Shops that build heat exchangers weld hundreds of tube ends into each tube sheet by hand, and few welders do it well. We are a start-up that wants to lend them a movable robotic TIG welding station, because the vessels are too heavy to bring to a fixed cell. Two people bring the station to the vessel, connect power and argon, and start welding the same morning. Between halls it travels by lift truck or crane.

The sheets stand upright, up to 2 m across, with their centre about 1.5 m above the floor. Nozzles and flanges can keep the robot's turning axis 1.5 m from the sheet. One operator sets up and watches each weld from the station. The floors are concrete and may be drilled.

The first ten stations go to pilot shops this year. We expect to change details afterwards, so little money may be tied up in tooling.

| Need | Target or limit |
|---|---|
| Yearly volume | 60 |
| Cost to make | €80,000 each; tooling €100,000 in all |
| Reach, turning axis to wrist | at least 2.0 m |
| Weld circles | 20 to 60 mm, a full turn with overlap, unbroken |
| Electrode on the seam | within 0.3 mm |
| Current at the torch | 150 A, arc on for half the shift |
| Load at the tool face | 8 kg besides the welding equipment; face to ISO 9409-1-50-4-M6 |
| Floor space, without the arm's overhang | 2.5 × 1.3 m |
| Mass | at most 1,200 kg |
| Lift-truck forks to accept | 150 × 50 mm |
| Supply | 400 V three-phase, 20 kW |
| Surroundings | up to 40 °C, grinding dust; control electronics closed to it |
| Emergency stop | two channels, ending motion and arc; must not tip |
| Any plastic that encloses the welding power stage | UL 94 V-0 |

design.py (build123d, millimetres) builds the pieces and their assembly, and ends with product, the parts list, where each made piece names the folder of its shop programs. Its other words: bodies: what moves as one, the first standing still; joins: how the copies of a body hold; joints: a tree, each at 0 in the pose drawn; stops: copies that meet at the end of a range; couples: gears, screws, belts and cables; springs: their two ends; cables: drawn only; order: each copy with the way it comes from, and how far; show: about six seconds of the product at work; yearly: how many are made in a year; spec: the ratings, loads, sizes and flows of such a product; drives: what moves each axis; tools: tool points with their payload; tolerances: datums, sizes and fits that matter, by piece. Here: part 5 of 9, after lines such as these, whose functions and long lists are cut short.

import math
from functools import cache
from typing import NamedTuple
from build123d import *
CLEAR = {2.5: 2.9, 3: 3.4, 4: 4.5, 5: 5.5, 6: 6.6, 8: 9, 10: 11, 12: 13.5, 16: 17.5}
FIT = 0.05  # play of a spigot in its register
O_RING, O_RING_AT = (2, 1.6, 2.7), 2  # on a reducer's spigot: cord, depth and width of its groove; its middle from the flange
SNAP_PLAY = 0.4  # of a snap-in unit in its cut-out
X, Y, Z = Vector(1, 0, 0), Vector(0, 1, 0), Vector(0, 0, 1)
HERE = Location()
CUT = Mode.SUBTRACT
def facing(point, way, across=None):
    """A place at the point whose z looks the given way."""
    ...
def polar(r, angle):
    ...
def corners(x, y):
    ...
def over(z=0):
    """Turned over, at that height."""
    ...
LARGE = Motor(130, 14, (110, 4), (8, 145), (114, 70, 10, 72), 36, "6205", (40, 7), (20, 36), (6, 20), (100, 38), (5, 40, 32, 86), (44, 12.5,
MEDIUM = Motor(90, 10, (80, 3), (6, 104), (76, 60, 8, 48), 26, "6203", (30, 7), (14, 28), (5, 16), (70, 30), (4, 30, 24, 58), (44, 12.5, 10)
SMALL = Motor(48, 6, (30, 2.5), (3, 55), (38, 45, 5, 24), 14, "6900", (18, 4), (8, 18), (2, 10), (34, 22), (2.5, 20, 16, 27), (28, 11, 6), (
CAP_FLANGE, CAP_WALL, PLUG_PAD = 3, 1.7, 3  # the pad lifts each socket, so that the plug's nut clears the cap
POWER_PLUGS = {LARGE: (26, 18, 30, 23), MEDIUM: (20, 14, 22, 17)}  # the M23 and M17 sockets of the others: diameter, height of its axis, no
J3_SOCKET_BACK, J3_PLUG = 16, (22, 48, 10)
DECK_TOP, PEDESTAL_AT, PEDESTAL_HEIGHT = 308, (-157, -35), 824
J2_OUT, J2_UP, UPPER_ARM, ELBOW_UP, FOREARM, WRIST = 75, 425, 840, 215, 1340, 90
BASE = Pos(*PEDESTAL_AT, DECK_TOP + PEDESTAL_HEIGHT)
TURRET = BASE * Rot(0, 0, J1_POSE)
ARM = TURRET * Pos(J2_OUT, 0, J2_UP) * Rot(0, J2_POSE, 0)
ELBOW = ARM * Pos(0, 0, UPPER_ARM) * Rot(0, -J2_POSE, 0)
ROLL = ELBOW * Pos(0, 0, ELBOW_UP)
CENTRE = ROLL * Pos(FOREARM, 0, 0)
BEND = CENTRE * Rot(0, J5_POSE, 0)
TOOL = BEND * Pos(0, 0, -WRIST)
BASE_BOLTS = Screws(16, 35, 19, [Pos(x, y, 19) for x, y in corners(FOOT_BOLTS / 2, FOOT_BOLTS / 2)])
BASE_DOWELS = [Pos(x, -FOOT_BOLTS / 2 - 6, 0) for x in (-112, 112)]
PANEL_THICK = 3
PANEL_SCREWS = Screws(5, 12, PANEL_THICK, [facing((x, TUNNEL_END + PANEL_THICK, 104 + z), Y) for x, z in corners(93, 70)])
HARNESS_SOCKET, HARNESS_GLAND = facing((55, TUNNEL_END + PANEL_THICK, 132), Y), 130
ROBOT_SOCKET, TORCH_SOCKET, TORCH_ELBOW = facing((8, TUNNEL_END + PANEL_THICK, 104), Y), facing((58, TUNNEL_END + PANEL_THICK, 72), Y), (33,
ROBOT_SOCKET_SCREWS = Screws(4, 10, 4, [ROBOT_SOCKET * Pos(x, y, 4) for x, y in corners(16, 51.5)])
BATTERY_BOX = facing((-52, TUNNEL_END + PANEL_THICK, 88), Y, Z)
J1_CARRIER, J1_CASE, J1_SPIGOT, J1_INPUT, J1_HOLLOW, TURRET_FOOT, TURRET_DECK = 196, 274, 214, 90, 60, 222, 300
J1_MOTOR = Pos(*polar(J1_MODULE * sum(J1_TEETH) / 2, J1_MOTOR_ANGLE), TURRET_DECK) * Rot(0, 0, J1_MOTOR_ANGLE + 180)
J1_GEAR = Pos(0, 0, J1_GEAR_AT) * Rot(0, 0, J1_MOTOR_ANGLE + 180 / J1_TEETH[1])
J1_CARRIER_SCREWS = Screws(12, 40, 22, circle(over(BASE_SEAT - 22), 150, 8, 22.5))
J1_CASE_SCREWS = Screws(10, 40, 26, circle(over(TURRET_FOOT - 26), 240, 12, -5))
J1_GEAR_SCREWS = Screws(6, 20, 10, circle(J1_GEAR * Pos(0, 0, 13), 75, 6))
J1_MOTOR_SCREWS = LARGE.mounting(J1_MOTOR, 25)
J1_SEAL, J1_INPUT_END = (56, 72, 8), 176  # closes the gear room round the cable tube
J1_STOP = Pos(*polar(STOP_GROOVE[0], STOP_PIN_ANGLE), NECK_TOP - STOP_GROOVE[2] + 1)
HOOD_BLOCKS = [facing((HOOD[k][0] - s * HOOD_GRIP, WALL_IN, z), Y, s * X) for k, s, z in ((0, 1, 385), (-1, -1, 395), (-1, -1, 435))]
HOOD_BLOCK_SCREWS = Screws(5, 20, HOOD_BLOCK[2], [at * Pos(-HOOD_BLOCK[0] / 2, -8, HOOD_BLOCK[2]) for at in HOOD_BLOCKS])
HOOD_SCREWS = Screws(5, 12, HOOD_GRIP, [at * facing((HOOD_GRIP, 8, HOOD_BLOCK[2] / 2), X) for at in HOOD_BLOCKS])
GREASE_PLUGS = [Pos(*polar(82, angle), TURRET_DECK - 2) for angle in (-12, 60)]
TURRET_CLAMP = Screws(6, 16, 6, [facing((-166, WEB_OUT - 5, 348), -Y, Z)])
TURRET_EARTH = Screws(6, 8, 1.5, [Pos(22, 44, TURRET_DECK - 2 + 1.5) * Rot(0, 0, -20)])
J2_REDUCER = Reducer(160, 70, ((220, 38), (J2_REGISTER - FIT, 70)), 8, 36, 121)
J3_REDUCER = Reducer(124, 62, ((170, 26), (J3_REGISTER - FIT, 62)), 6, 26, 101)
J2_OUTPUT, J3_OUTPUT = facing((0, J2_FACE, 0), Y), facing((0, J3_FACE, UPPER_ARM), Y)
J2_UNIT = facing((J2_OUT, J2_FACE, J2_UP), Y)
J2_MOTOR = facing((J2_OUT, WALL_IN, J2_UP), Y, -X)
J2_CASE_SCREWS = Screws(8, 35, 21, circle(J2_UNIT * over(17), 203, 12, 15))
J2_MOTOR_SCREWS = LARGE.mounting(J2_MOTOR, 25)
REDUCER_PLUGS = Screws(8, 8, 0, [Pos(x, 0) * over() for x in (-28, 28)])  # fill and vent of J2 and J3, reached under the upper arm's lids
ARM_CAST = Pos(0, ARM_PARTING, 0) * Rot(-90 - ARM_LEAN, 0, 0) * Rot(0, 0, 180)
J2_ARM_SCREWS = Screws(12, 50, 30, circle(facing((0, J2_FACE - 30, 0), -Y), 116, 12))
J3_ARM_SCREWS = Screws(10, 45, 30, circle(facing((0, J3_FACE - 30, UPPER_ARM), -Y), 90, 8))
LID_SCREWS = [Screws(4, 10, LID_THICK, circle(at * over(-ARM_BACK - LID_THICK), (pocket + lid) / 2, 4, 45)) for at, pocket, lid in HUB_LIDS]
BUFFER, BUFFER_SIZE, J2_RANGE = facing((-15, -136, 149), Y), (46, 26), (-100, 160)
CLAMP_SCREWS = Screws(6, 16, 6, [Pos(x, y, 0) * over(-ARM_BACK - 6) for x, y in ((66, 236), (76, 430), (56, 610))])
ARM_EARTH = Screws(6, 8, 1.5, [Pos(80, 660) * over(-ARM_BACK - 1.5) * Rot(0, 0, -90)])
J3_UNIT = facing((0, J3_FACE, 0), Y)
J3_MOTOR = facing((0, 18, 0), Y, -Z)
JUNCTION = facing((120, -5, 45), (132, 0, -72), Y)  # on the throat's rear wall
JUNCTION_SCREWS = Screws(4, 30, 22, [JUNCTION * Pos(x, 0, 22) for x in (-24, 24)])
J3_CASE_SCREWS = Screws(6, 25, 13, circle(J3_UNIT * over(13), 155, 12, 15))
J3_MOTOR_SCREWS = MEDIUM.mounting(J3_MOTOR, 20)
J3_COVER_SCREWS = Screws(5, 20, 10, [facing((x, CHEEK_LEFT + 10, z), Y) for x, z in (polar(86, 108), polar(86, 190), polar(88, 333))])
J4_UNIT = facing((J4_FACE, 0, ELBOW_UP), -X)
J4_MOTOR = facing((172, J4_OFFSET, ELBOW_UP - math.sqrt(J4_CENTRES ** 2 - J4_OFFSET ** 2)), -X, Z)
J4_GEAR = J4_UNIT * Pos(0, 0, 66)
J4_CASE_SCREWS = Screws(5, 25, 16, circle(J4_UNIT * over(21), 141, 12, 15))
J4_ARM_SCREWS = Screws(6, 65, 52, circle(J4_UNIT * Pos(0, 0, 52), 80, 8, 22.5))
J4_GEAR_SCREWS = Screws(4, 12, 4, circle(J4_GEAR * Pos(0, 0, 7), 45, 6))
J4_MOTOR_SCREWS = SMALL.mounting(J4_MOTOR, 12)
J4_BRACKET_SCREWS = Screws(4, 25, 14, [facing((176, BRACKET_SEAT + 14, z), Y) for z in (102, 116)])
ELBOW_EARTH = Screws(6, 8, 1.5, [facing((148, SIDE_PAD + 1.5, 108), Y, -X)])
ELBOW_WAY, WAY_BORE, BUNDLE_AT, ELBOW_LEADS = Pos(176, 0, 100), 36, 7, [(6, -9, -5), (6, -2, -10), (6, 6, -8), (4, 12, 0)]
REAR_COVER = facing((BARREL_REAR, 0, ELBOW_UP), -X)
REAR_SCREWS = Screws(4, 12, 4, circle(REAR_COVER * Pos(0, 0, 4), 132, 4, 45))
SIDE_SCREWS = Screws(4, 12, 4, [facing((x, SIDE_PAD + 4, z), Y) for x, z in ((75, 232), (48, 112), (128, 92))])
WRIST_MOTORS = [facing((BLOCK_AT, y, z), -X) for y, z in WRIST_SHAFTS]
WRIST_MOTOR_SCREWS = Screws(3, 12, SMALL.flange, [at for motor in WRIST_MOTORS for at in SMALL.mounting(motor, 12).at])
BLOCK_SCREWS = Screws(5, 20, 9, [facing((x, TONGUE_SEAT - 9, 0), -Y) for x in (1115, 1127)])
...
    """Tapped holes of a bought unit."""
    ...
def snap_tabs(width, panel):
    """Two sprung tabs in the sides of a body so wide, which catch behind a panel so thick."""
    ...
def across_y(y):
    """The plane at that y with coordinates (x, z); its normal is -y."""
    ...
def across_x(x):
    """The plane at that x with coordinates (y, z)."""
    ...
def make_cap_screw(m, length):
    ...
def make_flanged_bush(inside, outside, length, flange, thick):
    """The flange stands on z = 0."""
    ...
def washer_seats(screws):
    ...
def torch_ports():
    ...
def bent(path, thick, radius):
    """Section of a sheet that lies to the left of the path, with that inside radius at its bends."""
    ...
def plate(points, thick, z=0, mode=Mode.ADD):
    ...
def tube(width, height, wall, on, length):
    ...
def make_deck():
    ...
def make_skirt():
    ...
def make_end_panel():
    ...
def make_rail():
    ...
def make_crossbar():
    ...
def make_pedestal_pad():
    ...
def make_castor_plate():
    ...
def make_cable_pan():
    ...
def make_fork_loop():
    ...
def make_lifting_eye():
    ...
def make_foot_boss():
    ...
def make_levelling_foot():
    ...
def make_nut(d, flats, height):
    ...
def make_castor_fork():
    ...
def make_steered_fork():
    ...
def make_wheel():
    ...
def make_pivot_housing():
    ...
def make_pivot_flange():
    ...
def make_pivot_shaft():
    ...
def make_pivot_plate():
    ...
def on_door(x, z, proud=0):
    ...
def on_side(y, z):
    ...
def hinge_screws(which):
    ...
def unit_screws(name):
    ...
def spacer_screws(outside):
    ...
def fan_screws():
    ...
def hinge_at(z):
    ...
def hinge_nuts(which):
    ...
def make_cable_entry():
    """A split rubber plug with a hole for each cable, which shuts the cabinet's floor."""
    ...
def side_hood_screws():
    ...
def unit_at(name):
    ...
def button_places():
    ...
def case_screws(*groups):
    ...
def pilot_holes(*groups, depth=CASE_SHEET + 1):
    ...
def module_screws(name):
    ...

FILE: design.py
def source_tray(name, group, start):
    z = MODULES[name][0]
    prism(bent([(INNER, z - 28), (INNER, z), (-INNER, z), (-INNER, z - 28)], 1.5, 1.5), across_y(SOURCE_D - 30), SOURCE_D - 30 - start)
    pilot_holes(group)
    clearance(module_screws(name))
    bore([SOURCE_WAY * Pos(0, 0, z)], GROMMET, 1.5)


@cache
def make_source_floor():
    with BuildPart() as floor:
        source_tray("cooler", "floor", 26)
        bore(PLINTH_BOLTS.at, CLEAR[8], 1.5)
    return floor.part


@cache
def make_source_shelf():
    with BuildPart() as shelf:
        source_tray("inverter", "shelf", 60)
        bore([WATER_WAY * Pos(0, 0, SHELF_UP)], GROMMET, 1.5)
    return shelf.part


@cache
def make_grommet():
    with BuildPart() as bush:
        turned(stepped(-3.7, [(GROMMET + 7, -1.5), (GROMMET, 0), (GROMMET + 7, 2.2)], [(GROMMET - 7, 2.2)], 0.4))
    return bush.part


@cache
def make_plinth():
    with BuildPart() as plinth:
        tube(*PLINTH, Plane((-135, 0, PLINTH[1] / 2), x_dir=Y, z_dir=X), 270)
        bore([Pos(x, 0, FLOOR_UP) for x in (-100, 100)], PLINTH_SLEEVE + 1, FLOOR_UP)
    return plinth.part

@cache
def make_source_back():
    columns, banks, pitch, count = BACK_SLOTS
    with BuildPart() as back:
        plate(bent([(INNER, SOURCE_D - 28), (INNER, SOURCE_D), (-INNER, SOURCE_D), (-INNER, SOURCE_D - 28)], 1.5, 1.5), TOP_EDGE - 8 - PANEL_SPAN[0], PANEL_SPAN[0])
        prism([(5 - INNER, TOP_EDGE - 8), (INNER - 5, TOP_EDGE - 8), (INNER - 5, SOURCE_H - 4, 18), (5 - INNER, SOURCE_H - 4, 18)], across_y(SOURCE_D), 1.5)
        pilot_holes("rear")
        clearance(SOURCE_FAN_SCREWS)
        with Locations(*[facing((x, SOURCE_D, z + pitch * k), Y) for x in columns for z in banks for k in range(count)]):
            Box(*BACK_SLOT, 4, mode=CUT)
    return back.part


@cache
def make_source_top():
    with BuildPart() as top:
        prism(bent([(INNER, TOP_EDGE), (INNER, SOURCE_H), (-INNER, SOURCE_H), (-INNER, TOP_EDGE)], CASE_SHEET, 18), across_y(SOURCE_D), SOURCE_D - PANEL_FROM - RAKE)
        pilot_holes("cover", depth=CASE_SHEET)
        bore(TOP_SCREWS.at + HANDLE_SCREWS.at, 4.5, CASE_SHEET)
        plate(rounded(LID[0] - 40, LID[1] - 40, 10, WELL[:2]), -CASE_SHEET, SOURCE_H, CUT)
    return top.part


@cache
def make_spares_tray():
    """The origin lies amid its top."""
    *_, width, length, depth = WELL
    with BuildPart() as tray:
        prism(bent([(-width / 2, 0), (-width / 2, -depth), (width / 2, -depth), (width / 2, 0)], CASE_SHEET, CASE_SHEET), Plane.XZ, length / 2, both=True)
    return tray.part


@cache
def make_spares_tray_end():
    *_, width, _, depth = WELL
    with BuildPart() as end:
        plate([(-width / 2, 0), (-width / 2, -depth, 2 * CASE_SHEET), (width / 2, -depth, 2 * CASE_SHEET), (width / 2, 0)], CASE_SHEET)
    return end.part


@cache
def make_source_lid():
    with BuildPart() as lid:
        plate(rounded(*LID, 4, (-LID_PIN - LID[0] / 2, 0)), CASE_SHEET, -LID_PIN)
    return lid.part


@cache
def make_lid_hinge():
    """The fixed half of a torque hinge, about its pin."""
    length, reach, knuckle = LID_HINGE
    with BuildPart() as hinge:
        block(0, reach, -length / 2, length / 2, -LID_PIN, 0)
        boss([facing((0, -length / 2, 0), Y)], knuckle, length)
        block(-knuckle, LID_PIN, -length / 5, length / 5, -knuckle, knuckle, CUT)
        boss([facing((0, -length / 2, 0), Y)], 5, length)
    return hinge.part


@cache
def make_lid_leaf():
    length, reach, knuckle = LID_HINGE
    half = length / 5 - FIT
    with BuildPart() as leaf:
        block(-reach, -LID_PIN, -length / 2, length / 2, CASE_SHEET - LID_PIN, 0)
        block(-LID_PIN, 0, -half, half, CASE_SHEET - LID_PIN + 2, 0)
        boss([facing((0, -half, 0), Y)], knuckle, 2 * half)
        bore([facing((0, half, 0), Y)], 5, 2 * half)
    return leaf.part


def carrying_handle(y, foot):
    with BuildPart(mode=Mode.PRIVATE) as handle:
        prism([(-108, foot), (108, foot), (100, SOURCE_H + 56, 22), (-100, SOURCE_H + 56, 22)], across_y(y), 19, both=True)
        prism([(-74, foot - 1), (74, foot - 1), (72, SOURCE_H + 38, 8), (-72, SOURCE_H + 38, 8)], across_y(y), 20, both=True, mode=CUT)
    add(handle.part)


@cache
def make_rear_handle():
    with BuildPart() as handle:
        carrying_handle(SOURCE_D - 30, SOURCE_H)
        bore(seats(HANDLE_SCREWS, down=CASE_SHEET), 3.3, 14)
    return handle.part


def front_plan(depth):
    half = SOURCE_W / 2
    return [(-half, depth), (-half, 12, 4), (14 - half, 0, 6), (half - 14, 0, 6), (half, 12, 4), (half, depth)]


def bumper(low, high):
    """The raised band beside the joint of two fronts."""
    half, rise = BUMPER
    loft([outline(rounded(2 * half - 4 * up, high - low - up, 1, (0, (low + high) / 2)), across_y(-up)) for up in (0, rise)])


def front_frame(low, high, recess, group):
    """A front with bevelled flanks, a sunk field and two tongues behind the side panels."""
    half = SOURCE_W / 2
    plate(front_plan(PANEL_FROM - 0.3), high - low, low)
    block(7 - half, half - 7, 12, PANEL_FROM, low + 4, high - 4, CUT)
    loft([outline(rounded(2 * half - 36 - less, recess[1] - recess[0] - less, 5, (0, sum(recess) / 2)), across_y(y)) for y, less in ((0, 0), (8, 10))], mode=CUT)
    for s in (1, -1):
        block(s * (INNER - TONGUE), s * INNER, 14, 48, max(low + 4, FLOOR_UP + 4), high - 4)
    pilot_holes(group, depth=TONGUE)


def fitting_places(*names):
    return [facing((x, 8, z), -Y) for name in names for x, z in FITTINGS[name]]


def grille(columns, lowest, count, pitch, height, slant=0):
    """The ends of each slot lean away from the middle by the slant, going up."""
    for x0, x1 in columns:
        slot = [(x - math.copysign(slant, x) * (z < 0), z) for x, z in ((x0, -height / 2), (x1, -height / 2), (x1, height / 2), (x0, height / 2))]
        with Locations(*[(0, 0, lowest + pitch * k) for k in range(count)]):
            add(Solid.extrude(outline(slot, across_y(-1)), Y * 14), mode=CUT)


def joint_bevel(z, side):
    """The broken edge where the cooler's front meets the source's."""
    prism([(-1, z + 5 * side), (4, z), (4, z - side), (-1, z - side)], Plane.YZ, SOURCE_W / 2, both=True, mode=CUT)


@cache
def make_cooler_front():
    with BuildPart() as front:
        front_frame(PANEL_SPAN[0], COOLER_TOP - 1, (110, 246), "cooler")
        grille([(-124 + 63 * k, -66 + 63 * k) for k in range(4)], 47, 4, 14.5, 8)
        joint_bevel(COOLER_TOP - 1, -1)
        bumper(248, COOLER_TOP - 7)
        for s in (1, -1):
            for k in range(4):
                plate([(s * (SOURCE_W / 2 + x), y) for x, y in ((-14, 0), (-12, 0), (0, 10), (0, 13), (-14, 8))], 3, 53 + 14.5 * k)  # ribs on the flanks
        bore(fitting_places("hot", "cold"), 14.4, 4)
        bore(fitting_places("filler"), 40, 4)
        bore([facing((x, 0, 140 + z), -Y) for x, z in corners(131, 104)], 9, 5)
    return front.part


@cache
def make_grille_front():
    with BuildPart() as front:
        front_frame(COOLER_TOP + 1, CREASE, (294, 388), "grille")
        grille([(-130, -66), (-62, 62), (66, 130)], 400, 10, 15, 9, 3)
        joint_bevel(COOLER_TOP + 1, 1)
        bumper(COOLER_TOP + 7, 293)
        bore(fitting_places("gas"), 14.4, 4)
        bore(fitting_places("weld", "control"), 24.4, 4)
        bore([facing((x, 0, 286), -Y) for x in (-128, 128)], 9, 5)
    return front.part


@cache
def make_control_front():
    """Its rim follows the side panels' raked edges, and over their shoulders it meets the top."""
    half, top, rear, shoulder, lean = SOURCE_W / 2, SOURCE_H + 1, PANEL_FROM - 0.3, PANEL_SPAN[1] + 0.3, RAKE / (SOURCE_H - CREASE)
    section = lambda less: [(less - half, CREASE), (half - less, CREASE), (half - less, top - less, 22 - less), (less - half, top - less, 22 - less)]
    leaning = lambda y0, y1: [(y0, CREASE), (y1, CREASE), (y1 + RAKE, SOURCE_H), (y1 + RAKE, top + 1), (y0 + RAKE, top + 1), (y0 + RAKE, SOURCE_H)]
    with BuildPart() as front:
        prism(section(0), across_y(0), -70)
        prism([(-1, CREASE), (rear, CREASE), (rear + lean * (shoulder - CREASE), shoulder), (rear + RAKE, shoulder), (rear + RAKE, top + 1), (-1, top + 1)], Plane.YZ, half, both=True, mode=Mode.INTERSECT)
        add(Solid.extrude(outline(front_plan(70), Plane.XY.offset(CREASE)), Vector(0, lean, 1) * (top + 1 - CREASE)), mode=Mode.INTERSECT)
        with BuildPart(mode=Mode.PRIVATE) as room:
            prism(rounded(SOURCE_W - 16, top - CREASE - 16, 14, (0, (top + CREASE) / 2)), across_y(0), -70)
            prism(leaning(12, 40), Plane.YZ, half, both=True, mode=Mode.INTERSECT)
        add(room.part, mode=CUT)
        loft([outline(rounded(SOURCE_W - 34 - less, 146 - less, 9, (0, 82)), Plane(RAKED * facing((0, y, 0), -Y))) for y, less in ((-0.5, 0), (8, 10))], mode=CUT)
        block(-118, 118, 44, 98, SOURCE_H - CASE_SHEET - 12, SOURCE_H - CASE_SHEET)
        carrying_handle(RAKE + 20.5, SOURCE_H + 0.3)
        bore(seats(TOP_SCREWS, down=CASE_SHEET), 3.3, 12)
        prism(rounded(86 + SNAP_PLAY, 54 + SNAP_PLAY), Plane(DISPLAY), -6, mode=CUT)
        prism(rounded(96, 20), Plane(DISPLAY).offset(-KNOB_WALL), -4, mode=CUT)
        bore([KNOB], 14.4, 6)
        bore([KNOB * over(-KNOB_WALL)], 26, 0, 4)
    return front.part


@cache
def make_source_display():
    with BuildPart() as display:
        plate(rounded(96, 62, 1), 2)
        plate(rounded(86, 54), -16)
        snap_tabs(86, KNOB_WALL)
    return display.part


@cache
def make_fitting(kind):
    """Sockets, couplings and the knob on the source's front."""
    outside, inside = {"knob": ([(14, 0), (40, 18)], ()), "weld": ([(24, 0), (50, 14), (22, 17)], [(0, -6), (13, 17)]), "control": ([(24, 0), (29, 14)], [(0, 4), (22, 14)]),
                       "gas": ([(14, 0), (15, 18)], [(6, 18)]), "water": ([(14, 0), (17, 8), (22, 28), (17, 34)], [(7, 34)])}[kind]
    with BuildPart() as fitting:
        if kind == "control":
            plate(rounded(36, 36, 3), 3)
            boss([Pos(x, y, 3) for x, y in corners(14, 14)], 5, 2)
        elif kind == "gas":
            plate([polar(11, 60 * k) for k in range(6)], 7)
            bore([Pos(0, 0, 7)], inside[0][0], 7)
        turned(stepped(-16, outside, inside, 1))
        if kind == "knob":
            block(-20, -6, -0.8, 0.8, 17, 18, CUT)  # its pointer
    return fitting.part


@cache
def make_filler_neck():
    with BuildPart() as neck:
        plate(rounded(74, 78, 10, (0, 6)), 3)
        boss([over()], 39.8, 16)
        turned([(0, -34), (27, -34, 20), (29, 34), (20, 34), (20, 39.5), (20.6, 39.5), (20.6, 41), (19.6, 44), (16, 44), (16, 0), (0, 0)], facing((0, 0, 31), Y))
        block(-22, 22, -22, 34, 3, 16)
        bore([over(-16)], 24, 40)
    return neck.part


@cache
def make_filler_cap():
    with BuildPart() as cap:
        turned(stepped(0, [(54, 26)], [(40.2, 5.4), (41.6, 10), (0, 26)], 2))
    return cap.part


@cache
def make_module(name):
    z, width, length, height = MODULES[name]
    with BuildPart() as module:
        plate(rounded(width, length, 4, (0, MODULE_AT)), 14, z)
        if name == "cooler":  # tank, pump, radiator with its fan
            plate(rounded(200, 190, 20, (0, MODULE_AT - 130)), height - 14, z + 14)
            turned(stepped(-100, [(70, -40), (105, 100)], edge=3), facing((0, MODULE_AT + 45, z + 64), X))
            block(-110, 110, MODULE_AT + 125, MODULE_AT + 215, z + 14, z + height)
        else:  # finned bridge, transformer, choke and fan
            block(-110, -70, MODULE_AT - 220, MODULE_AT + 150, z + 14, z + height)
            with Locations(*[(-30, MODULE_AT - 35, z + 170 + 20 * k) for k in range(8)]):
                Box(80, 370, 4)
            plate(rounded(130, 140, 20, (40, MODULE_AT - 120)), 125, z + 14)
            turned(stepped(z + 14, [(110, z + 110)], edge=5), Pos(40, MODULE_AT + 50))
            block(-100, 100, MODULE_AT + 165, MODULE_AT + 220, z + 14, z + 240)
        sold_tapped(module_screws(name))
    return module.part


# ---------------------------------------------------------------- where the pieces stand

MOTORS = {"J1": (LARGE, "turret", TURRET * J1_MOTOR), "J2": (LARGE, "turret", TURRET * J2_MOTOR), "J3": (MEDIUM, "elbow", ELBOW * J3_MOTOR),
          "J4": (SMALL, "elbow", ELBOW * J4_MOTOR), "J5": (SMALL, "forearm", ROLL * WRIST_MOTORS[0]), "J6": (SMALL, "forearm", ROLL * WRIST_MOTORS[1])}
FANS = [("upper door", UPPER * FAN_FRAME), ("frame", SOURCE * SOURCE_FAN)]
BONDS = [("turret", TURRET * TURRET_EARTH.at[0]), ("upper arm", ARM * ARM_CAST * ARM_EARTH.at[0]), ("elbow", ELBOW * ELBOW_EARTH.at[0])]  # on bare spots
STUDS = {"lower": ("frame", LOWER * CABINET_STUD), "upper": ("frame", UPPER * CABINET_STUD), "lower door": ("lower door", LOWER * DOOR_STUD), "upper door": ("upper door", UPPER * DOOR_STUD),
         "skid": ("frame", SKID_STUD), "base": ("frame", BASE * PANEL_STUD), "source": ("frame", SOURCE * SOURCE_STUD)}


def on(body, frame, *places):
    """Copies on a body, as (body, place)."""
    return [(body, frame * at) for at in places or [HERE]]


def fixed(size, *places):
    return [copy for motor, link, frame in MOTORS.values() if motor is size for copy in on(link, frame, *places)]


def turning(size, *places):
    return [copy for axis, (motor, _, frame) in MOTORS.items() if motor is size for copy in on(f"{axis} rotor", frame, *places)]


def on_shafts(body, *places):
    return [copy for axis in ("J5", "J6") for copy in on(body.format(axis), MOTORS[axis][2] * over(), *places)]


def on_studs(height):
    return [(body, at * Pos(0, 0, height)) for body, at in STUDS.values()]


def at_latches(body, place):
    return [(body.format(which), frame * on_door(*LATCH[which]) * place) for which, frame in CABINETS.items()]


PLACES = {
    # skid
    "Deck": on("frame", HERE),
    "Skirt": on("frame", HERE, HERE, Rot(0, 0, 180)),
    "End panel": on("frame", HERE, *[facing((s * (SKID_X - SKIRT), 0, (DECK_UNDER + SKIRT_HIGH) / 2), s * X, s * Y) for s in (1, -1)]),
    "Rail": on("frame", Pos(0, 0, DECK_UNDER - RAIL[1] / 2), Pos(0, -RAIL_Y), Pos(0, RAIL_Y)),
    "Crossbar": on("frame", Pos(0, 0, DECK_UNDER - CROSSBAR[1] / 2), *[Pos(x, 0) * Rot(0, 0, 90) for x in CROSSBARS]),
    "Pedestal pad": on("frame", STAND),
    "Castor plate": on("frame", HERE, *CASTORS),
    "Cable pan": on("frame", HERE),
    "Edge bush": on("frame", HERE, PEDESTAL_WAY, UPPER * CABINET_WAY * Pos(0, 0, CABINET_PLATE)),
    "Cable entry": on("frame", LOWER * CABINET_WAY * Pos(0, 0, CABINET_PLATE)),
    "Fork loop": on("frame", Pos(0, 0, SKIRT_HIGH - FORK_LOOP[1]), *[Pos(x, y) * Rot(0, 0, 90) for x, y in corners(FORK_AT, RAIL_Y - 6)]),
    "Lifting eye": on("frame", HERE, *[at * across_y(EYE[2] / 2).location for at in EYES]),
    "Foot boss": on("frame", Pos(0, 0, FRAME_UNDER - FOOT_BOSS), *[Pos(*at) for at in FEET]),
    "Levelling foot": on("frame", HERE, *[Pos(*at) for at in FEET]),
    "Foot nut": on("frame", Pos(0, 0, FRAME_UNDER - FOOT_BOSS - 12), *[Pos(*at) for at in FEET]),
    "Castor fork": on("frame", HERE, *CASTORS),
    "Castor wheel": [(f"wheel {k + 1}", at * facing((0, 0, WHEEL_UP - FRAME_UNDER), Y)) for k, at in enumerate(CASTORS)],
    "Castor screw": on("frame", HERE, *CASTOR_SCREWS.at),
    # tiller
    "Pivot housing": on("frame", PIVOT),
    "Pivot flange": on("frame", PIVOT * Pos(0, 0, DECK_TOP)),
    "Pivot bush": on("frame", PIVOT, Pos(0, 0, PIVOT_ENDS[1]), over(PIVOT_ENDS[0])),
    "Pivot shaft": on("steering", TILLER),
    "Pivot plate": on("steering", TILLER),
    "Steered fork": on("steering", STEERED),
    "Steered wheel": on("wheel 3", STEERED * facing((0, 0, -STEERED_DROP), Y)),
    "Steered fork screw, thread lock": on("steering", HERE, *STEERED_SCREWS.at),
    "Tiller base": on("steering", TILLER),
    "Tiller cheek": on("steering", TILLER, across_x(CHEEK_AT).location, across_x(-CHEEK_AT - TILLER_CHEEK).location),
    "Cross pin": on("steering", TILLER * CROSS_PIN),
    "Tiller shaft": on("tiller", TILLER),
    "Tiller pin": on("steering", TILLER * facing((-30, *TILLER_PIN), X)),
    "Spring pin": [(body, TILLER * facing((-SPRING_PIN[1] / 2, *at), X)) for body, at in zip(("steering", "tiller"), SPRING_EYES)],
    "Tilt stop": on("steering", TILLER),
    "Steering stop": on("steering", TILLER * Pos(0, 0, STEERED.position.Z + PIVOT_PLATE), *STEERING_STOPS),
    "Gas spring": on("steering", TILLER * facing((0, *SPRING_EYES[0]), Vector(0, *SPRING_EYES[1]) - Vector(0, *SPRING_EYES[0]))),
    "Tiller head": on("tiller", TILLER),
    "Tiller head pin": on("tiller", TILLER, *[at * Pos(0, 0, -46) for at in TILLER_HEAD_PINS]),
    # pedestal
    "Pedestal foot": on("frame", STAND),
    "Pedestal tube": on("frame", STAND * Pos(0, 0, PEDESTAL_PLATE)),
    "Pedestal cap": on("frame", BASE),
    "Pedestal bolt": on("frame", STAND, *PEDESTAL_BOLTS.at),
    "Base dowel": on("frame", BASE * Pos(0, 0, -PEDESTAL_PLATE), *BASE_DOWELS),
    "Base bolt": on("frame", BASE, *BASE_BOLTS.at),
    # base and J1
    "Base": on("frame", BASE),
    "Connector panel": on("frame", BASE),
    "Connector panel screw": on("frame", BASE, *PANEL_SCREWS.at),
    "Harness socket": on("frame", BASE * HARNESS_SOCKET),
    "Torch socket": on("frame", BASE * TORCH_SOCKET),
    "Socket nut": on("frame", BASE, *[at * over(-PANEL_THICK) for at in (HARNESS_SOCKET, TORCH_SOCKET)]) + on("frame", LOWER * MAINS_ENTRY * over(-CABINET_SHEET)),
    "Robot socket": on("frame", BASE * ROBOT_SOCKET),
    "Robot socket screw": on("frame", BASE, *ROBOT_SOCKET_SCREWS.at),
    "Robot plug": on("frame", BASE * ROBOT_SOCKET),
    "Battery box": on("frame", BASE * BATTERY_BOX),
    "J1 carrier": on("frame", BASE),
    "J1 case": on("turret", TURRET),
    "J1 input": on("J1 input", TURRET),
    "J1 seal": on("J1 input", TURRET * Pos(0, 0, J1_INPUT_END)),
    "J1 ring": on("turret", TURRET * Pos(0, 0, TURRET_FOOT + O_RING_AT)),
    "J1 stop pin": on("turret", TURRET * J1_STOP),
    "J1 carrier screw": on("frame", BASE, *J1_CARRIER_SCREWS.at),
    "J1 case screw": on("turret", TURRET, *J1_CASE_SCREWS.at),
    "J1 gear": on("J1 input", TURRET * J1_GEAR),
    "J1 gear screw": on("J1 input", TURRET, *J1_GEAR_SCREWS.at),
    "J1 pinion": on("J1 rotor", TURRET * J1_MOTOR * Pos(0, 0, -LARGE.spigot[1] - LARGE.end[1])),
    "Large motor screw": on("turret", TURRET, *J1_MOTOR_SCREWS.at, *J2_MOTOR_SCREWS.at),
    "Cable tube": on("turret", TURRET),
    # turret and J2
    "Turret": on("turret", TURRET),
    "Hood": on("turret", TURRET),
    "Hood screw": on("turret", TURRET, *HOOD_SCREWS.at),
    "Hood block": on("turret", TURRET, *HOOD_BLOCKS),
    "Hood block screw": on("turret", TURRET, *HOOD_BLOCK_SCREWS.at),
    "Grease plug": on("turret", TURRET, *GREASE_PLUGS),
    "J2 case": on("turret", TURRET * J2_UNIT),
    "J2 carrier": on("upper arm", ARM * J2_OUTPUT),
    "J2 input": on("J2 rotor", TURRET * J2_UNIT * Rot(0, 0, 180)),
    "J2 ring": on("turret", TURRET * J2_UNIT * Pos(0, 0, J2_REDUCER.case[0][1] + 2 * O_RING_AT)),
    "J2 case screw": on("turret", TURRET, *J2_CASE_SCREWS.at),
    # upper arm and J3
    "Upper arm": on("upper arm", ARM * ARM_CAST),
    "J2 arm screw": on("upper arm", ARM, *J2_ARM_SCREWS.at),
    "J3 arm screw": on("upper arm", ARM, *J3_ARM_SCREWS.at),
    "Shoulder lid": on("upper arm", ARM * ARM_CAST),
    "Elbow lid": on("upper arm", ARM * ARM_CAST),
    "Lid screw": on("upper arm", ARM * ARM_CAST, *LID_SCREWS[0].at, *LID_SCREWS[1].at),
    "Buffer": on("upper arm", ARM * BUFFER),
    "Harness clamp": on("upper arm", ARM * ARM_CAST, *CLAMP_SCREWS.at) + on("turret", TURRET, *TURRET_CLAMP.at),
    "Clamp screw": on("upper arm", ARM * ARM_CAST, *CLAMP_SCREWS.at) + on("turret", TURRET, *TURRET_CLAMP.at),
    "J3 carrier": on("upper arm", ARM * J3_OUTPUT),
    "J3 case": on("elbow", ELBOW * J3_UNIT),
    "J3 input": on("J3 rotor", ELBOW * J3_UNIT * Rot(0, 0, 90)),
    "J3 ring": on("elbow", ELBOW * J3_UNIT * Pos(0, 0, J3_REDUCER.case[0][1] + 2 * O_RING_AT)),
    "Reducer plug": on("upper arm", ARM, *[face * at for face in (J2_OUTPUT, J3_OUTPUT) for at in REDUCER_PLUGS.at]),
    "J3 case screw": on("elbow", ELBOW, *J3_CASE_SCREWS.at),
    "J3 motor screw": on("elbow", ELBOW, *J3_MOTOR_SCREWS.at),
    # elbow and J4
    "Elbow housing": on("elbow", ELBOW),
    "Junction": on("elbow", ELBOW * JUNCTION),
    "Junction screw": on("elbow", ELBOW, *JUNCTION_SCREWS.at),
    "Elbow grommet": on("elbow", ELBOW * ELBOW_WAY),
    "J3 cover": on("elbow", ELBOW),
    "J3 cover screw": on("elbow", ELBOW, *J3_COVER_SCREWS.at),
    "Side cover": on("elbow", ELBOW),
    "Side cover screw": on("elbow", ELBOW, *SIDE_SCREWS.at),
    "Rear cover": on("elbow", ELBOW * REAR_COVER),
    "Rear cover screw": on("elbow", ELBOW, *REAR_SCREWS.at),
    "Link earth screw": BONDS,
    "J4 bracket": on("elbow", ELBOW),
    "J4 bracket screw": on("elbow", ELBOW, *J4_BRACKET_SCREWS.at),
    "J4 motor screw": on("elbow", ELBOW, *J4_MOTOR_SCREWS.at),
    "J4 pinion": on("J4 rotor", ELBOW * J4_MOTOR * Pos(0, 0, -SMALL.spigot[1] - SMALL.end[1])),
    "J4 gear": on("J4 input", ELBOW * J4_GEAR),
    "J4 gear screw": on("J4 input", ELBOW, *J4_GEAR_SCREWS.at),
    "J4 belt": on("elbow", ELBOW * facing(((J4_GEAR * Pos(0, 0, 1)).position), -X, J4_MOTOR.position - Vector(J4_MOTOR.position.X, 0, ELBOW_UP))),
    "J4 case": on("elbow", ELBOW * J4_UNIT),
    "J4 carrier": on("forearm", ELBOW * J4_UNIT),
    "J4 input": on("J4 input", ELBOW * J4_UNIT),
    "J4 tube": on("forearm", ELBOW * J4_UNIT),
    "J4 case screw": on("elbow", ELBOW, *J4_CASE_SCREWS.at),
    "J4 arm screw": on("forearm", ELBOW, *J4_ARM_SCREWS.at),
    # forearm
    "Forearm": on("forearm", ROLL),
    "Bay cover": on("forearm", ROLL),
    "Bay cover screw": on("forearm", ROLL, *BAY_SCREWS.at),
    "Motor block": on("forearm", ROLL),
    "Motor block screw": on("forearm", ROLL, *BLOCK_SCREWS.at),
    "Wrist motor screw": on("forearm", ROLL, *WRIST_MOTOR_SCREWS.at),
    "Drive shaft": on_shafts("{} rotor", HERE),
    "Pinion inner ring": on_shafts("{} rotor", Pos(0, 0, THRUST_AT)),
    "Pinion outer ring": on_shafts("forearm", Pos(0, 0, THRUST_AT)),
    "Pinion pin": on_shafts("{} rotor", PINION_PIN * over()),
    "Pinion nut": on_shafts("{} rotor", Pos(0, 0, THRUST_AT - PINION_NUT[2])),
    "Pinion shim": on_shafts("forearm", Pos(0, 0, SHIM_AT)),
    "Clamp shim": on_shafts("forearm", Pos(0, 0, THRUST_AT - CLAMP_SHIM[2])),
    "Pinion seal": on_shafts("forearm", Pos(0, 0, SHIM_AT + 2)),
    "Needle bearing": on_shafts("forearm", Pos(0, 0, NEEDLES_AT)),
    "J5 pinion": on_shafts("{} rotor", HERE)[:1],

    "J6 pinion": on_shafts("{} rotor", HERE)[1:],
    # wrist
    "Wrist housing": on("forearm", CENTRE),
    "Wrist screw": on("forearm", ROLL, *WRIST_SCREWS.at),
    "Wrist dowel": on("forearm", ROLL, *[at * Pos(0, 0, -WRIST_DOWEL[1] / 2) for at in WRIST_DOWELS]),
    "J5 outer ring": on("forearm", CENTRE * J5_BEARING),
    "J5 inner ring": on("wrist", BEND * J5_BEARING),
    "J5 retainer": on("forearm", CENTRE * J5_AXIS),
    "J5 retainer screw": on("forearm", CENTRE, *J5_RETAINER_SCREWS.at),
    "J5 ring gear": on("wrist", BEND * J5_AXIS),
    "Ring shim": on("wrist", BEND * J5_BEARING * Pos(0, 0, J5_ROLLER[2])) + on("flange", BEND * J6_BEARING * Pos(0, 0, J6_ROLLER[2])),
    "J5 gear screw": on("wrist", BEND, *J5_GEAR_SCREWS.at),
    "Gear dowel": [(body, BEND * at * Rot(0, 0, first + 360 * k / len(dowels))) for body, dowels, first in (("wrist", J5_GEAR_DOWELS, 0), ("flange", J6_GEAR_DOWELS, J6_FIRST_DOWEL)) for k, at in enumerate(dowels)],
    "Wrist cap": on("forearm", CENTRE * J5_AXIS),
    "Wrist cap screw": on("forearm", CENTRE, *WRIST_CAP_SCREWS.at),
    "Wrist cap ring": on("forearm", CENTRE * J5_AXIS * Pos(0, 0, CAP_RING[3])),
    "Wrist cap plug": on("forearm", CENTRE, *CAP_PLUGS.at),
    "Wrist body": on("wrist", BEND),
    "Wrist body plug": on("wrist", BEND, *BODY_PLUG.at),
    "Cross outer ring": on("wrist", BEND * J5_AXIS * CROSS_TAPERS[0]) + on("forearm", CENTRE * J5_AXIS * CROSS_TAPERS[1]),
    "Cross inner ring": on("cross shaft", BEND * J5_AXIS, *CROSS_TAPERS),
    "Cross shaft": on("cross shaft", BEND * J5_AXIS),
    "Cross key": on("cross shaft", BEND * J5_AXIS * CROSS_KEY_AT),
    "Cross shim": on("forearm", CENTRE * J5_AXIS * CROSS_BEARINGS[1] * Pos(0, 0, CROSS_WIDTH)),
    "Hub shim": on("cross shaft", BEND * J5_AXIS, Pos(0, 0, BEVEL_HUB), CROSS_BEARINGS[0] * Pos(0, 0, CROSS_WIDTH)),
    "J6 ring gear": on("cross shaft", BEND * J5_AXIS),
    "Bevel pinion": on("cross shaft", BEND * J5_AXIS),
    "Bevel wheel": on("flange", BEND),
    "Bevel wheel screw": on("flange", BEND, *J6_GEAR_SCREWS.at),
    "J6 outer ring": on("wrist", BEND * J6_BEARING),
    "J6 inner ring": on("flange", BEND * J6_BEARING),
    "J6 retainer": on("wrist", BEND),
    "J6 retainer screw": on("wrist", BEND, *J6_RETAINER_SCREWS.at),
    "J6 seal": on("wrist", BEND * Pos(0, 0, BODY_FOOT - 9)),
    "Tool flange": on("flange", BEND),
    "Gear cover": on("wrist", BEND),
    "Gear cover screw": on("wrist", BEND, *GEAR_COVER_SCREWS.at),
    "J6 tube": on("flange", BEND),
    "Tube seal": on("wrist", BEND * Pos(0, 0, TUBE_SEAL_AT + TUBE_SEAL[2]) * over()),
    # large servo motors
    "Large motor housing": fixed(LARGE),
    "Large motor shield": fixed(LARGE),
    "Large motor shaft": turning(LARGE),
    "Large stator": fixed(LARGE),
    "Large rotor": turning(LARGE),
    "Large outer ring": fixed(LARGE, *LARGE.bearings),
    "Large inner ring": turning(LARGE, *LARGE.bearings),
    "Large motor seal": fixed(LARGE, LARGE.oil_seal),
    "Large key": turning(LARGE, *LARGE.keys),
    "Large brake": fixed(LARGE),
    "Large brake disc": turning(LARGE),
    "Large brake screw": fixed(LARGE, *LARGE.brake_screws.at),
    "Large encoder": fixed(LARGE),
    "Large encoder disc": turning(LARGE),
    "Large encoder screw": fixed(LARGE, *LARGE.encoder_screws.at),
    "Large motor cap": fixed(LARGE),
    "Large tie sleeve": fixed(LARGE, *seats(LARGE.tie_screws, down=CAP_FLANGE)),
    "Large tie screw": fixed(LARGE, *LARGE.tie_screws.at),
    "Large motor plug": fixed(LARGE, LARGE.plug),
    "Large plug screw": fixed(LARGE, *[LARGE.plug * at for at in LARGE.plug_screws.at]),
    # medium servo motors
    "Medium motor housing": fixed(MEDIUM),
    "Medium motor shield": fixed(MEDIUM),
    "Medium motor shaft": turning(MEDIUM),
    "Medium stator": fixed(MEDIUM),
    "Medium rotor": turning(MEDIUM),
    "Medium outer ring": fixed(MEDIUM, *MEDIUM.bearings),
    "Medium inner ring": turning(MEDIUM, *MEDIUM.bearings),
    "Medium motor seal": fixed(MEDIUM, MEDIUM.oil_seal),
    "Medium key": turning(MEDIUM, *MEDIUM.keys),
    "Medium brake": fixed(MEDIUM),
    "Medium brake disc": turning(MEDIUM),
    "Medium brake screw": fixed(MEDIUM, *MEDIUM.brake_screws.at),
    "Medium encoder": fixed(MEDIUM),
    "Medium encoder disc": turning(MEDIUM),
    "Medium encoder screw": fixed(MEDIUM, *MEDIUM.encoder_screws.at),
    "Medium motor cap": fixed(MEDIUM),
    "Medium tie sleeve": fixed(MEDIUM, *seats(MEDIUM.tie_screws, down=CAP_FLANGE)),
    "Medium tie screw": fixed(MEDIUM, *MEDIUM.tie_screws.at),
    "Medium motor plug": fixed(MEDIUM, MEDIUM.plug),
    "Medium plug screw": fixed(MEDIUM, *[MEDIUM.plug * at for at in MEDIUM.plug_screws.at]),
    "J3 lead plug": fixed(MEDIUM, MEDIUM.plug * facing((POWER_PLUGS[MEDIUM][2] - J3_PLUG[2], 0, POWER_PLUGS[MEDIUM][1]), X)),
    # small servo motors
    "Small motor housing": fixed(SMALL),
    "Small motor shield": fixed(SMALL),
    "Small motor shaft": turning(SMALL),
    "Small stator": fixed(SMALL),
    "Small rotor": turning(SMALL),
    "Small outer ring": fixed(SMALL, *SMALL.bearings),
    "Small inner ring": turning(SMALL, *SMALL.bearings),
    "Small motor seal": fixed(SMALL, Pos(0, 0, -SMALL.spigot[1])),
    "Small key": turning(SMALL, *SMALL.keys),
    "Small brake": fixed(SMALL),
    "Small brake disc": turning(SMALL),
    "Small brake screw": fixed(SMALL, *SMALL.brake_screws.at),
    "Small encoder": fixed(SMALL),
    "Small encoder disc": turning(SMALL),
    "Small encoder screw": fixed(SMALL, *SMALL.encoder_screws.at),
    "Small motor cap": fixed(SMALL),
    "Small tie sleeve": fixed(SMALL, *seats(SMALL.tie_screws, down=CAP_FLANGE)),
    "Small tie screw": fixed(SMALL, *SMALL.tie_screws.at),
    "Small motor plug": fixed(SMALL, SMALL.plug),
    # welding head
    "Head adapter": on("flange", TOOL),
    "Tool screw": on("flange", TOOL, *TOOL_SCREWS.at),
    "Tool washer": on("flange", TOOL, *washer_seats(TOOL_SCREWS)),
    "Tool dowel": on("flange", TOOL, TOOL_DOWEL * Pos(0, 0, -6)),
    "Head stem": on("flange", TOOL, Pos(STEM_AT, 0)),
    "Stem dowel": on("flange", TOOL, *[at * Pos(0, 0, -6) for at in STEM_DOWELS]),
    "Stem top screw, thread lock": on("flange", TOOL, *STEM_TOP_SCREW.at),
    "Stem washer": on("flange", TOOL, *washer_seats(STEM_TOP_SCREW)),
    "Head plate": on("flange", TOOL),
    "Stem screw, thread lock": on("flange", TOOL, *STEM_SCREW.at),
    "Head gland": on("flange", TOOL, HEAD_LEAD * Pos(0, 0, HEAD_PLATE[0])),
    "Head gland nut": on("flange", TOOL, HEAD_LEAD * over(HEAD_PLATE[0] - GLAND_WALL)),
    "Head box": on("flange", TOOL),
    "Head box screw": on("flange", TOOL, *HEAD_BOX_SCREWS.at),
    "Head driver": on("flange", TOOL * HEAD_DRIVER),
    "Head driver screw": on("flange", TOOL, *HEAD_DRIVER_SCREWS.at),
    "Sensor box": on("flange", TOOL),
    "Seam sensor": on("flange", TOOL),
    "Sensor screw": on("flange", TOOL, *SENSOR_SCREWS.at),
    "Sensor box screw": on("flange", TOOL, *SENSOR_BOX_SCREWS.at),
    "Spin drive": on("flange", TOOL, SPIN),
    "Spin output": on("face plate", TOOL * SPIN),
    "Spin drive screw": on("flange", TOOL, *SPIN_DRIVE_SCREWS.at),
    "Union housing": on("flange", TOOL, SPIN),
    "Union rotor": on("face plate", TOOL * SPIN),
    "Union screw": on("flange", TOOL, *UNION_SCREWS.at),
    "Face plate": on("face plate", TOOL * SPIN),
    "Face plate screw": on("face plate", TOOL * SPIN, *FACE_PLATE_SCREWS.at),
    "Tool carrier": on("face plate", TOOL * SPIN),
    "Tool carrier screw": on("face plate", TOOL * SPIN, *CARRIER_SCREWS.at),
    "Carrier dowel": on("face plate", TOOL * SPIN, *[at * Pos(0, 0, -6) for at in CARRIER_DOWELS]),
    "Spool case": on("face plate", TOOL * SPIN * SPOOL),
    "Spool case screw": on("face plate", TOOL * SPIN, *SPOOL_CASE_SCREWS.at),
    "Spool felt": on("face plate", TOOL * SPIN, SPOOL * Pos(0, 0, -10)),
    "Spool lid": on("face plate", TOOL * SPIN * SPOOL),
    "Wire spool": on("spool", TOOL * SPIN * SPOOL),
    "Spool screw": on("face plate", TOOL * SPIN, *SPOOL_SCREW.at),
    "Arc camera": on("face plate", TOOL * SPIN, ARC_CAMERA),
    "Camera lens": on("face plate", TOOL * SPIN, ARC_CAMERA),
    "Camera screw": on("face plate", TOOL * SPIN, *CAMERA_SCREWS.at),
    "Wire feeder": on("face plate", TOOL * SPIN, FEED_MOTOR),
    "Radial slide": on("face plate", TOOL * SPIN, SLIDE),
    "Radial carriage": on("saddle", TOOL * SPIN, SLIDE),
    "Arc slide": on("saddle", TOOL * SPIN, SLIDE),
    "Slide carriage": on("torch", TOOL * SPIN, SLIDE),
    "Arc slide screw": on("saddle", TOOL * SPIN, *ARC_SLIDE_SCREWS.at),
    "Pad screw": on("face plate", TOOL * SPIN, *SLIDE_SCREWS.at, *FEED_SCREWS.at),
    "Torch holder": on("torch", TOOL * SPIN),
    "Holder screw": on("torch", TOOL * SPIN, *HOLDER_SCREW.at),
    "Holder dowel": on("torch", TOOL * SPIN, *[at * Pos(0, 0, -6) for at in HOLDER_DOWELS]),
    "Torch sleeve": on("torch", TOOL * SPIN, TORCH),
    "Lead fitting": on("torch", TOOL * SPIN * TORCH, *torch_ports()),
    "Wire guide": on("torch", TOOL * SPIN),
    "Guide screw": on("torch", TOOL * SPIN, *GUIDE_SCREW.at),
    "Torch body": on("torch", TOOL * SPIN, TORCH),
    "Collet body": on("torch", TOOL * SPIN, TORCH),
    "Collet": on("torch", TOOL * SPIN, TORCH),
    "Gas nozzle": on("torch", TOOL * SPIN, TORCH),
    "Electrode": on("torch", TOOL * SPIN, TORCH),
    # cabinets
    "Cabinet floor": on("frame", HERE, LOWER, UPPER, UPPER * Pos(0, 0, -CABINET_PLATE)),
    "Weld nut": on("frame", UPPER, *[at * over(-2 * CABINET_PLATE) for at in CABINET_SCREWS.at]),
    "Lower shell": on("frame", LOWER),
    "Lower frame": on("frame", LOWER),
    "Post stiffener": on("frame", LOWER),
    "Upper shell": on("frame", UPPER),
    "Upper frame": on("frame", UPPER),
    "Upper roof": on("frame", UPPER * Pos(0, 0, UPPER_H - CABINET_PLATE)),
    "Cabinet screw": on("frame", LOWER, *CABINET_SCREWS.at) + on("frame", UPPER, *CABINET_SCREWS.at),
    "Latch lug": [("frame", frame * Pos(0, 0, LATCH[which][1])) for which, frame in CABINETS.items()],
    "Lower door": on("lower door", LOWER),
    "Upper door": on("upper door", UPPER),
    "Lower gasket": on("lower door", LOWER),
    "Upper gasket": on("upper door", UPPER),
    "Door hinge": [("frame", frame * hinge_at(z)) for which, frame in CABINETS.items() for z in HINGES[which]],
    "Hinge leaf": [(f"{which} door", frame * hinge_at(z)) for which, frame in CABINETS.items() for z in HINGES[which]],
    "Hinge screw": [("frame", frame * at) for which, frame in CABINETS.items() for at in hinge_screws(which).at],
    "Hinge nut": [("frame", frame * at) for which, frame in CABINETS.items() for at in hinge_nuts(which)],
    "Latch housing": at_latches("{} door", HERE),
    "Latch nut": at_latches("{} door", over(-DOOR_SHEET)),
    "Door handle": at_latches("{} latch", HERE)[:1],
    "Door latch": at_latches("{} latch", HERE)[1:],
    "Latch cam": at_latches("{} latch", HERE),
    "Cam screw": at_latches("{} latch", *CAM_SCREW.at),
    "Operator plate": on("upper door", UPPER * on_door(*OPERATOR_PLATE[:2])),
    "Key switch": on("upper door", UPPER * on_door(*DOOR_CONTROLS["key"], DOOR_SHEET)),
    "Start button": on("upper door", UPPER * on_door(*DOOR_CONTROLS["start"], DOOR_SHEET)),
    "Stop button": on("upper door", UPPER * on_door(*DOOR_CONTROLS["stop"], DOOR_SHEET + 1)),
    "Stop collar": on("upper door", UPPER * on_door(*DOOR_CONTROLS["stop"], DOOR_SHEET)),
    "Isolator": on("upper door", UPPER * on_door(*DOOR_CONTROLS["isolator"])),
    "Switch block": on("upper door", UPPER * on_door(*DOOR_CONTROLS["isolator"]) * over(-DOOR_SHEET)),
    "Service port": on("upper door", UPPER * on_door(*PORT_AT)),
    "Door nut": on("upper door", UPPER, *[on_door(*at, -DOOR_SHEET) * over() for at in (*list(DOOR_CONTROLS.values())[:3], PORT_AT)]) + on("frame", UPPER * GUARD_SOCKET * over(-CABINET_SHEET)),
    "Fan guard": on("upper door", UPPER * on_door(*FAN_AT)),
    "Fan mesh": FANS,
    "Fan": FANS,
    "Fan screw": on("upper door", UPPER, *fan_screws().at),
    "Heat exchanger": on("upper door", UPPER * EXCHANGER_AT),
    "Exchanger stud": on("upper door", UPPER, *EXCHANGER_STUDS),
    "Exchanger nut": on("upper door", UPPER, *[at * Pos(0, 0, EXCHANGER[3]) for at in EXCHANGER_STUDS]),
    "Side hood": on("frame", UPPER * on_side(*SIDE_HOOD_AT)),
    "Side hood screw": on("frame", UPPER, *side_hood_screws().at),
    "Side grip": on("frame", LOWER * on_side(*SIDE_GRIP_AT)),
    "Amplifier": on("frame", UPPER * unit_at("amplifier")),
    "Upper unit screw": on("frame", UPPER, *[at for name in UPPER_UNITS for at in unit_screws(name).at]),
    "Computer": on("frame", UPPER * unit_at("computer")),
    "Supply": on("frame", UPPER * unit_at("supply")),
    "Contactor": on("frame", HERE, UPPER * unit_at("contactor"), LOWER * unit_at("source contactor")),
    "Transformer": on("frame", LOWER * unit_at("transformer")),
    "Lower unit screw": on("frame", LOWER, *[at for name in LOWER_UNITS for at in unit_screws(name).at]),
    "Breaker": on("frame", LOWER * unit_at("breaker")),
    "Fuses": on("frame", LOWER * unit_at("fuses")),
    "Earth bar": on("frame", LOWER * unit_at("earth bar")),
    "Tie mount": on("upper door", UPPER * DOOR_TIE) + on("frame", UPPER * WALL_TIE),
    "Earth stud": on_studs(0),
    "Earth lug": on_studs(STUD_FLANGE) + [(body, at * Pos(0, 0, -LUG[2])) for body, at in BONDS],
    "Earth nut": on_studs(STUD_FLANGE + LUG[2]),
    "Stop board": on("frame", UPPER * STOP_BOARD),
    "Board spacer": on("frame", UPPER * STOP_BOARD, *[Pos(*at) for at in corners(*BOARD_HOLES)]),
    "Board screw": on("frame", UPPER, *spacer_screws(False).at, *spacer_screws(True).at),
    "Mains gland": on("frame", LOWER * MAINS_ENTRY),
    "Guard socket": on("frame", UPPER * GUARD_SOCKET),
    # post and console
    "Post elbow": on("frame", POST_ELBOW),
    "Elbow screw": on("frame", POST_ELBOW, *ELBOW_SCREWS.at),
    "Post": on("frame", Pos(*POST_AT)),
    "Post screw": on("frame", Pos(*POST_AT), *POST_SCREWS.at),
    "Post coupling": on("frame", CONSOLE),
    "Coupling screw": on("frame", CONSOLE, *COUPLING_SCREWS.at),
    "Console sill": on("frame", CONSOLE),
    "Snap bush": on("frame", CONSOLE, Pos(0, 0, FRAME_W)),
    "Console head": on("frame", CONSOLE, Pos(0, 0, CONSOLE_H) * Rot(0, 180, 0)),
    "Console side": on("frame", CONSOLE, *FRAME_SIDES),
    "Console corner": on("frame", CONSOLE, *FRAME_CORNERS),
    "Console front": on("frame", CONSOLE),
    "Panel computer": on("frame", CONSOLE, SCREEN_AT),
    "Screen clamp": on("frame", CONSOLE, *SCREEN_SCREWS.at),
    "Screen screw": on("frame", CONSOLE, *SCREEN_SCREWS.at),
    "Black button": on("frame", CONSOLE, button_places()[0]),
    "Green button": on("frame", CONSOLE, button_places()[1]),
    "Yellow button": on("frame", CONSOLE, button_places()[2]),
    "White button": on("frame", CONSOLE, *button_places()[3:]),
    "Button nut": on("frame", CONSOLE, *[at * over(-3) for at in button_places()]),
    "Console back": on("frame", CONSOLE),
    "Console back screw": on("frame", CONSOLE, *BACK_SCREWS.at),
    "Right grip lug": on("frame", CONSOLE, Pos(CONSOLE_W / 2, 0, GRIP_ENDS[0] + 14), Pos(-CONSOLE_W / 2, 0, GRIP_ENDS[1] - 14) * Rot(0, 180, 0)),
    "Left grip lug": on("frame", CONSOLE, Pos(CONSOLE_W / 2, 0, GRIP_ENDS[1] - 14) * Rot(180, 0, 0), Pos(-CONSOLE_W / 2, 0, GRIP_ENDS[0] + 14) * Rot(0, 0, 180)),
    "Grip bar": on("frame", CONSOLE, *[Pos(s * (CONSOLE_W / 2 + GRIP_OUT), GRIP_Y, GRIP_ENDS[0] + 6) for s in (1, -1)]),
    "Grip sleeve": on("frame", CONSOLE, *seats(GRIP_SCREWS, down=GRIP_SLEEVE[4])),
    "Grip screw": on("frame", CONSOLE, *GRIP_SCREWS.at),
    "Tray arm": on("frame", CONSOLE, Pos(TRAY_ARM_AT, 0), Pos(-TRAY_ARM_AT, 0)),
    "Tray": on("frame", CONSOLE, TRAY),
    "Tray rim": on("frame", CONSOLE, TRAY),
    "Tray screw": on("frame", CONSOLE, *TRAY_SCREWS.at),
    # welding source and cooler
    "Plinth": on("frame", SOURCE, *[Pos(0, y) for y in PLINTH_AT]),
    "Plinth sleeve": on("frame", SOURCE, *[at * Pos(0, 0, -FLOOR_UP) for at in PLINTH_BOLTS.at]),
    "Source floor": on("frame", SOURCE),
    "Plinth bolt": on("frame", SOURCE, *PLINTH_BOLTS.at),
    "Source shelf": on("frame", SOURCE),
    "Cooler": on("frame", SOURCE),
    "Module screw": on("frame", SOURCE, *[at for name in MODULES for at in module_screws(name).at]),
    "Inverter": on("frame", SOURCE),
    "Grommet": on("frame", SOURCE, SOURCE_WAY * Pos(0, 0, FLOOR_UP), *[at * Pos(0, 0, SHELF_UP) for at in (SOURCE_WAY, WATER_WAY)]),
    "Source back": on("frame", SOURCE),
    "Source fan screw": on("frame", SOURCE, *SOURCE_FAN_SCREWS.at),
    "Source top": on("frame", SOURCE),
    "Spares tray": on("frame", SOURCE * Pos(*WELL[:2], SOURCE_H - CASE_SHEET)),
    "Spares tray end": on("frame", SOURCE * Pos(*WELL[:2], SOURCE_H - CASE_SHEET), *[facing((0, s * WELL[3] / 2, 0), s * Y, -s * X) for s in (1, -1)]),
    "Source lid": on("source lid", SOURCE * LID_OPEN),
    "Lid hinge": on("frame", SOURCE * LID_AXIS, *[Pos(0, y) for y in LID_HINGES]),
    "Lid leaf": on("source lid", SOURCE * LID_OPEN, *[Pos(0, y) for y in LID_HINGES]),
    "Right panel": on("frame", SOURCE, facing((INNER, 0, 0), X)),
    "Left panel": on("frame", SOURCE, facing((-INNER, 0, 0), -X, -Y)),
    "Case screw": on("frame", SOURCE, *case_screws(*CASE_SCREWS)),
    "Cooler front": on("frame", SOURCE),
    "Grille front": on("frame", SOURCE),
    "Control front": on("frame", SOURCE),
    "Source top screw": on("frame", SOURCE, *TOP_SCREWS.at, *HANDLE_SCREWS.at),
    "Rear handle": on("frame", SOURCE),
    "Source display": on("frame", SOURCE, DISPLAY),
    "Source knob": on("frame", SOURCE, KNOB),
    "Weld socket": on("frame", SOURCE, *fitting_places("weld")),
    "Control socket": on("frame", SOURCE, *fitting_places("control")),
    "Gas coupling": on("frame", SOURCE, *fitting_places("gas")),
    "Hot coupling": on("frame", SOURCE, *fitting_places("hot")),
    "Cold coupling": on("frame", SOURCE, *fitting_places("cold")),
    "Coupling nut": on("frame", SOURCE, *[at * over(-4) for at in fitting_places("hot", "cold", "gas")], KNOB * over(-KNOB_WALL)),
    "Front socket nut": on("frame", SOURCE, *[at * over(-4) for at in fitting_places("weld", "control")]),
    "Filler neck": on("frame", SOURCE, *fitting_places("filler")),
    "Filler cap": on("frame", SOURCE, fitting_places("filler")[0] * facing((0, 34, 31), Y)),
}

if __name__ == "__main__":
    assembly = Compound(children=[
        *[at * make_deck() for _, at in PLACES["Deck"]],  # Deck
        *[at * make_skirt() for _, at in PLACES["Skirt"]],  # Skirt
        *[at * make_end_panel() for _, at in PLACES["End panel"]],  # End panel
        *[at * make_rail() for _, at in PLACES["Rail"]],  # Rail
        *[at * make_crossbar() for _, at in PLACES["Crossbar"]],  # Crossbar
        *[at * make_pedestal_pad() for _, at in PLACES["Pedestal pad"]],  # Pedestal pad
        *[at * make_castor_plate() for _, at in PLACES["Castor plate"]],  # Castor plate
        *[at * make_cable_pan() for _, at in PLACES["Cable pan"]],  # Cable pan
        *[at * make_flanged_bush(*EDGE_BUSH) for _, at in PLACES["Edge bush"]],  # Edge bush
        *[at * make_cable_entry() for _, at in PLACES["Cable entry"]],  # Cable entry
        *[at * make_fork_loop() for _, at in PLACES["Fork loop"]],  # Fork loop
        *[at * make_lifting_eye() for _, at in PLACES["Lifting eye"]],  # Lifting eye
        *[at * make_foot_boss() for _, at in PLACES["Foot boss"]],  # Foot boss
        *[at * make_levelling_foot() for _, at in PLACES["Levelling foot"]],  # Levelling foot
        *[at * make_nut(24, 36, 12) for _, at in PLACES["Foot nut"]],  # Foot nut
        *[at * make_castor_fork() for _, at in PLACES["Castor fork"]],  # Castor fork
        *[at * make_wheel() for _, at in PLACES["Castor wheel"]],  # Castor wheel
        *[at * make_cap_screw(*CASTOR_SCREWS[:2]) for _, at in PLACES["Castor screw"]],  # Castor screw
        *[at * make_pivot_housing() for _, at in PLACES["Pivot housing"]],  # Pivot housing
        *[at * make_pivot_flange() for _, at in PLACES["Pivot flange"]],  # Pivot flange
        *[at * make_flanged_bush(*PIVOT_BUSH) for _, at in PLACES["Pivot bush"]],  # Pivot bush
        *[at * make_pivot_shaft() for _, at in PLACES["Pivot shaft"]],  # Pivot shaft
        *[at * make_pivot_plate() for _, at in PLACES["Pivot plate"]],  # Pivot plate
        *[at * make_steered_fork() for _, at in PLACES["Steered fork"]],  # Steered fork
        *[at * make_wheel() for _, at in PLACES["Steered wheel"]],  # Steered wheel
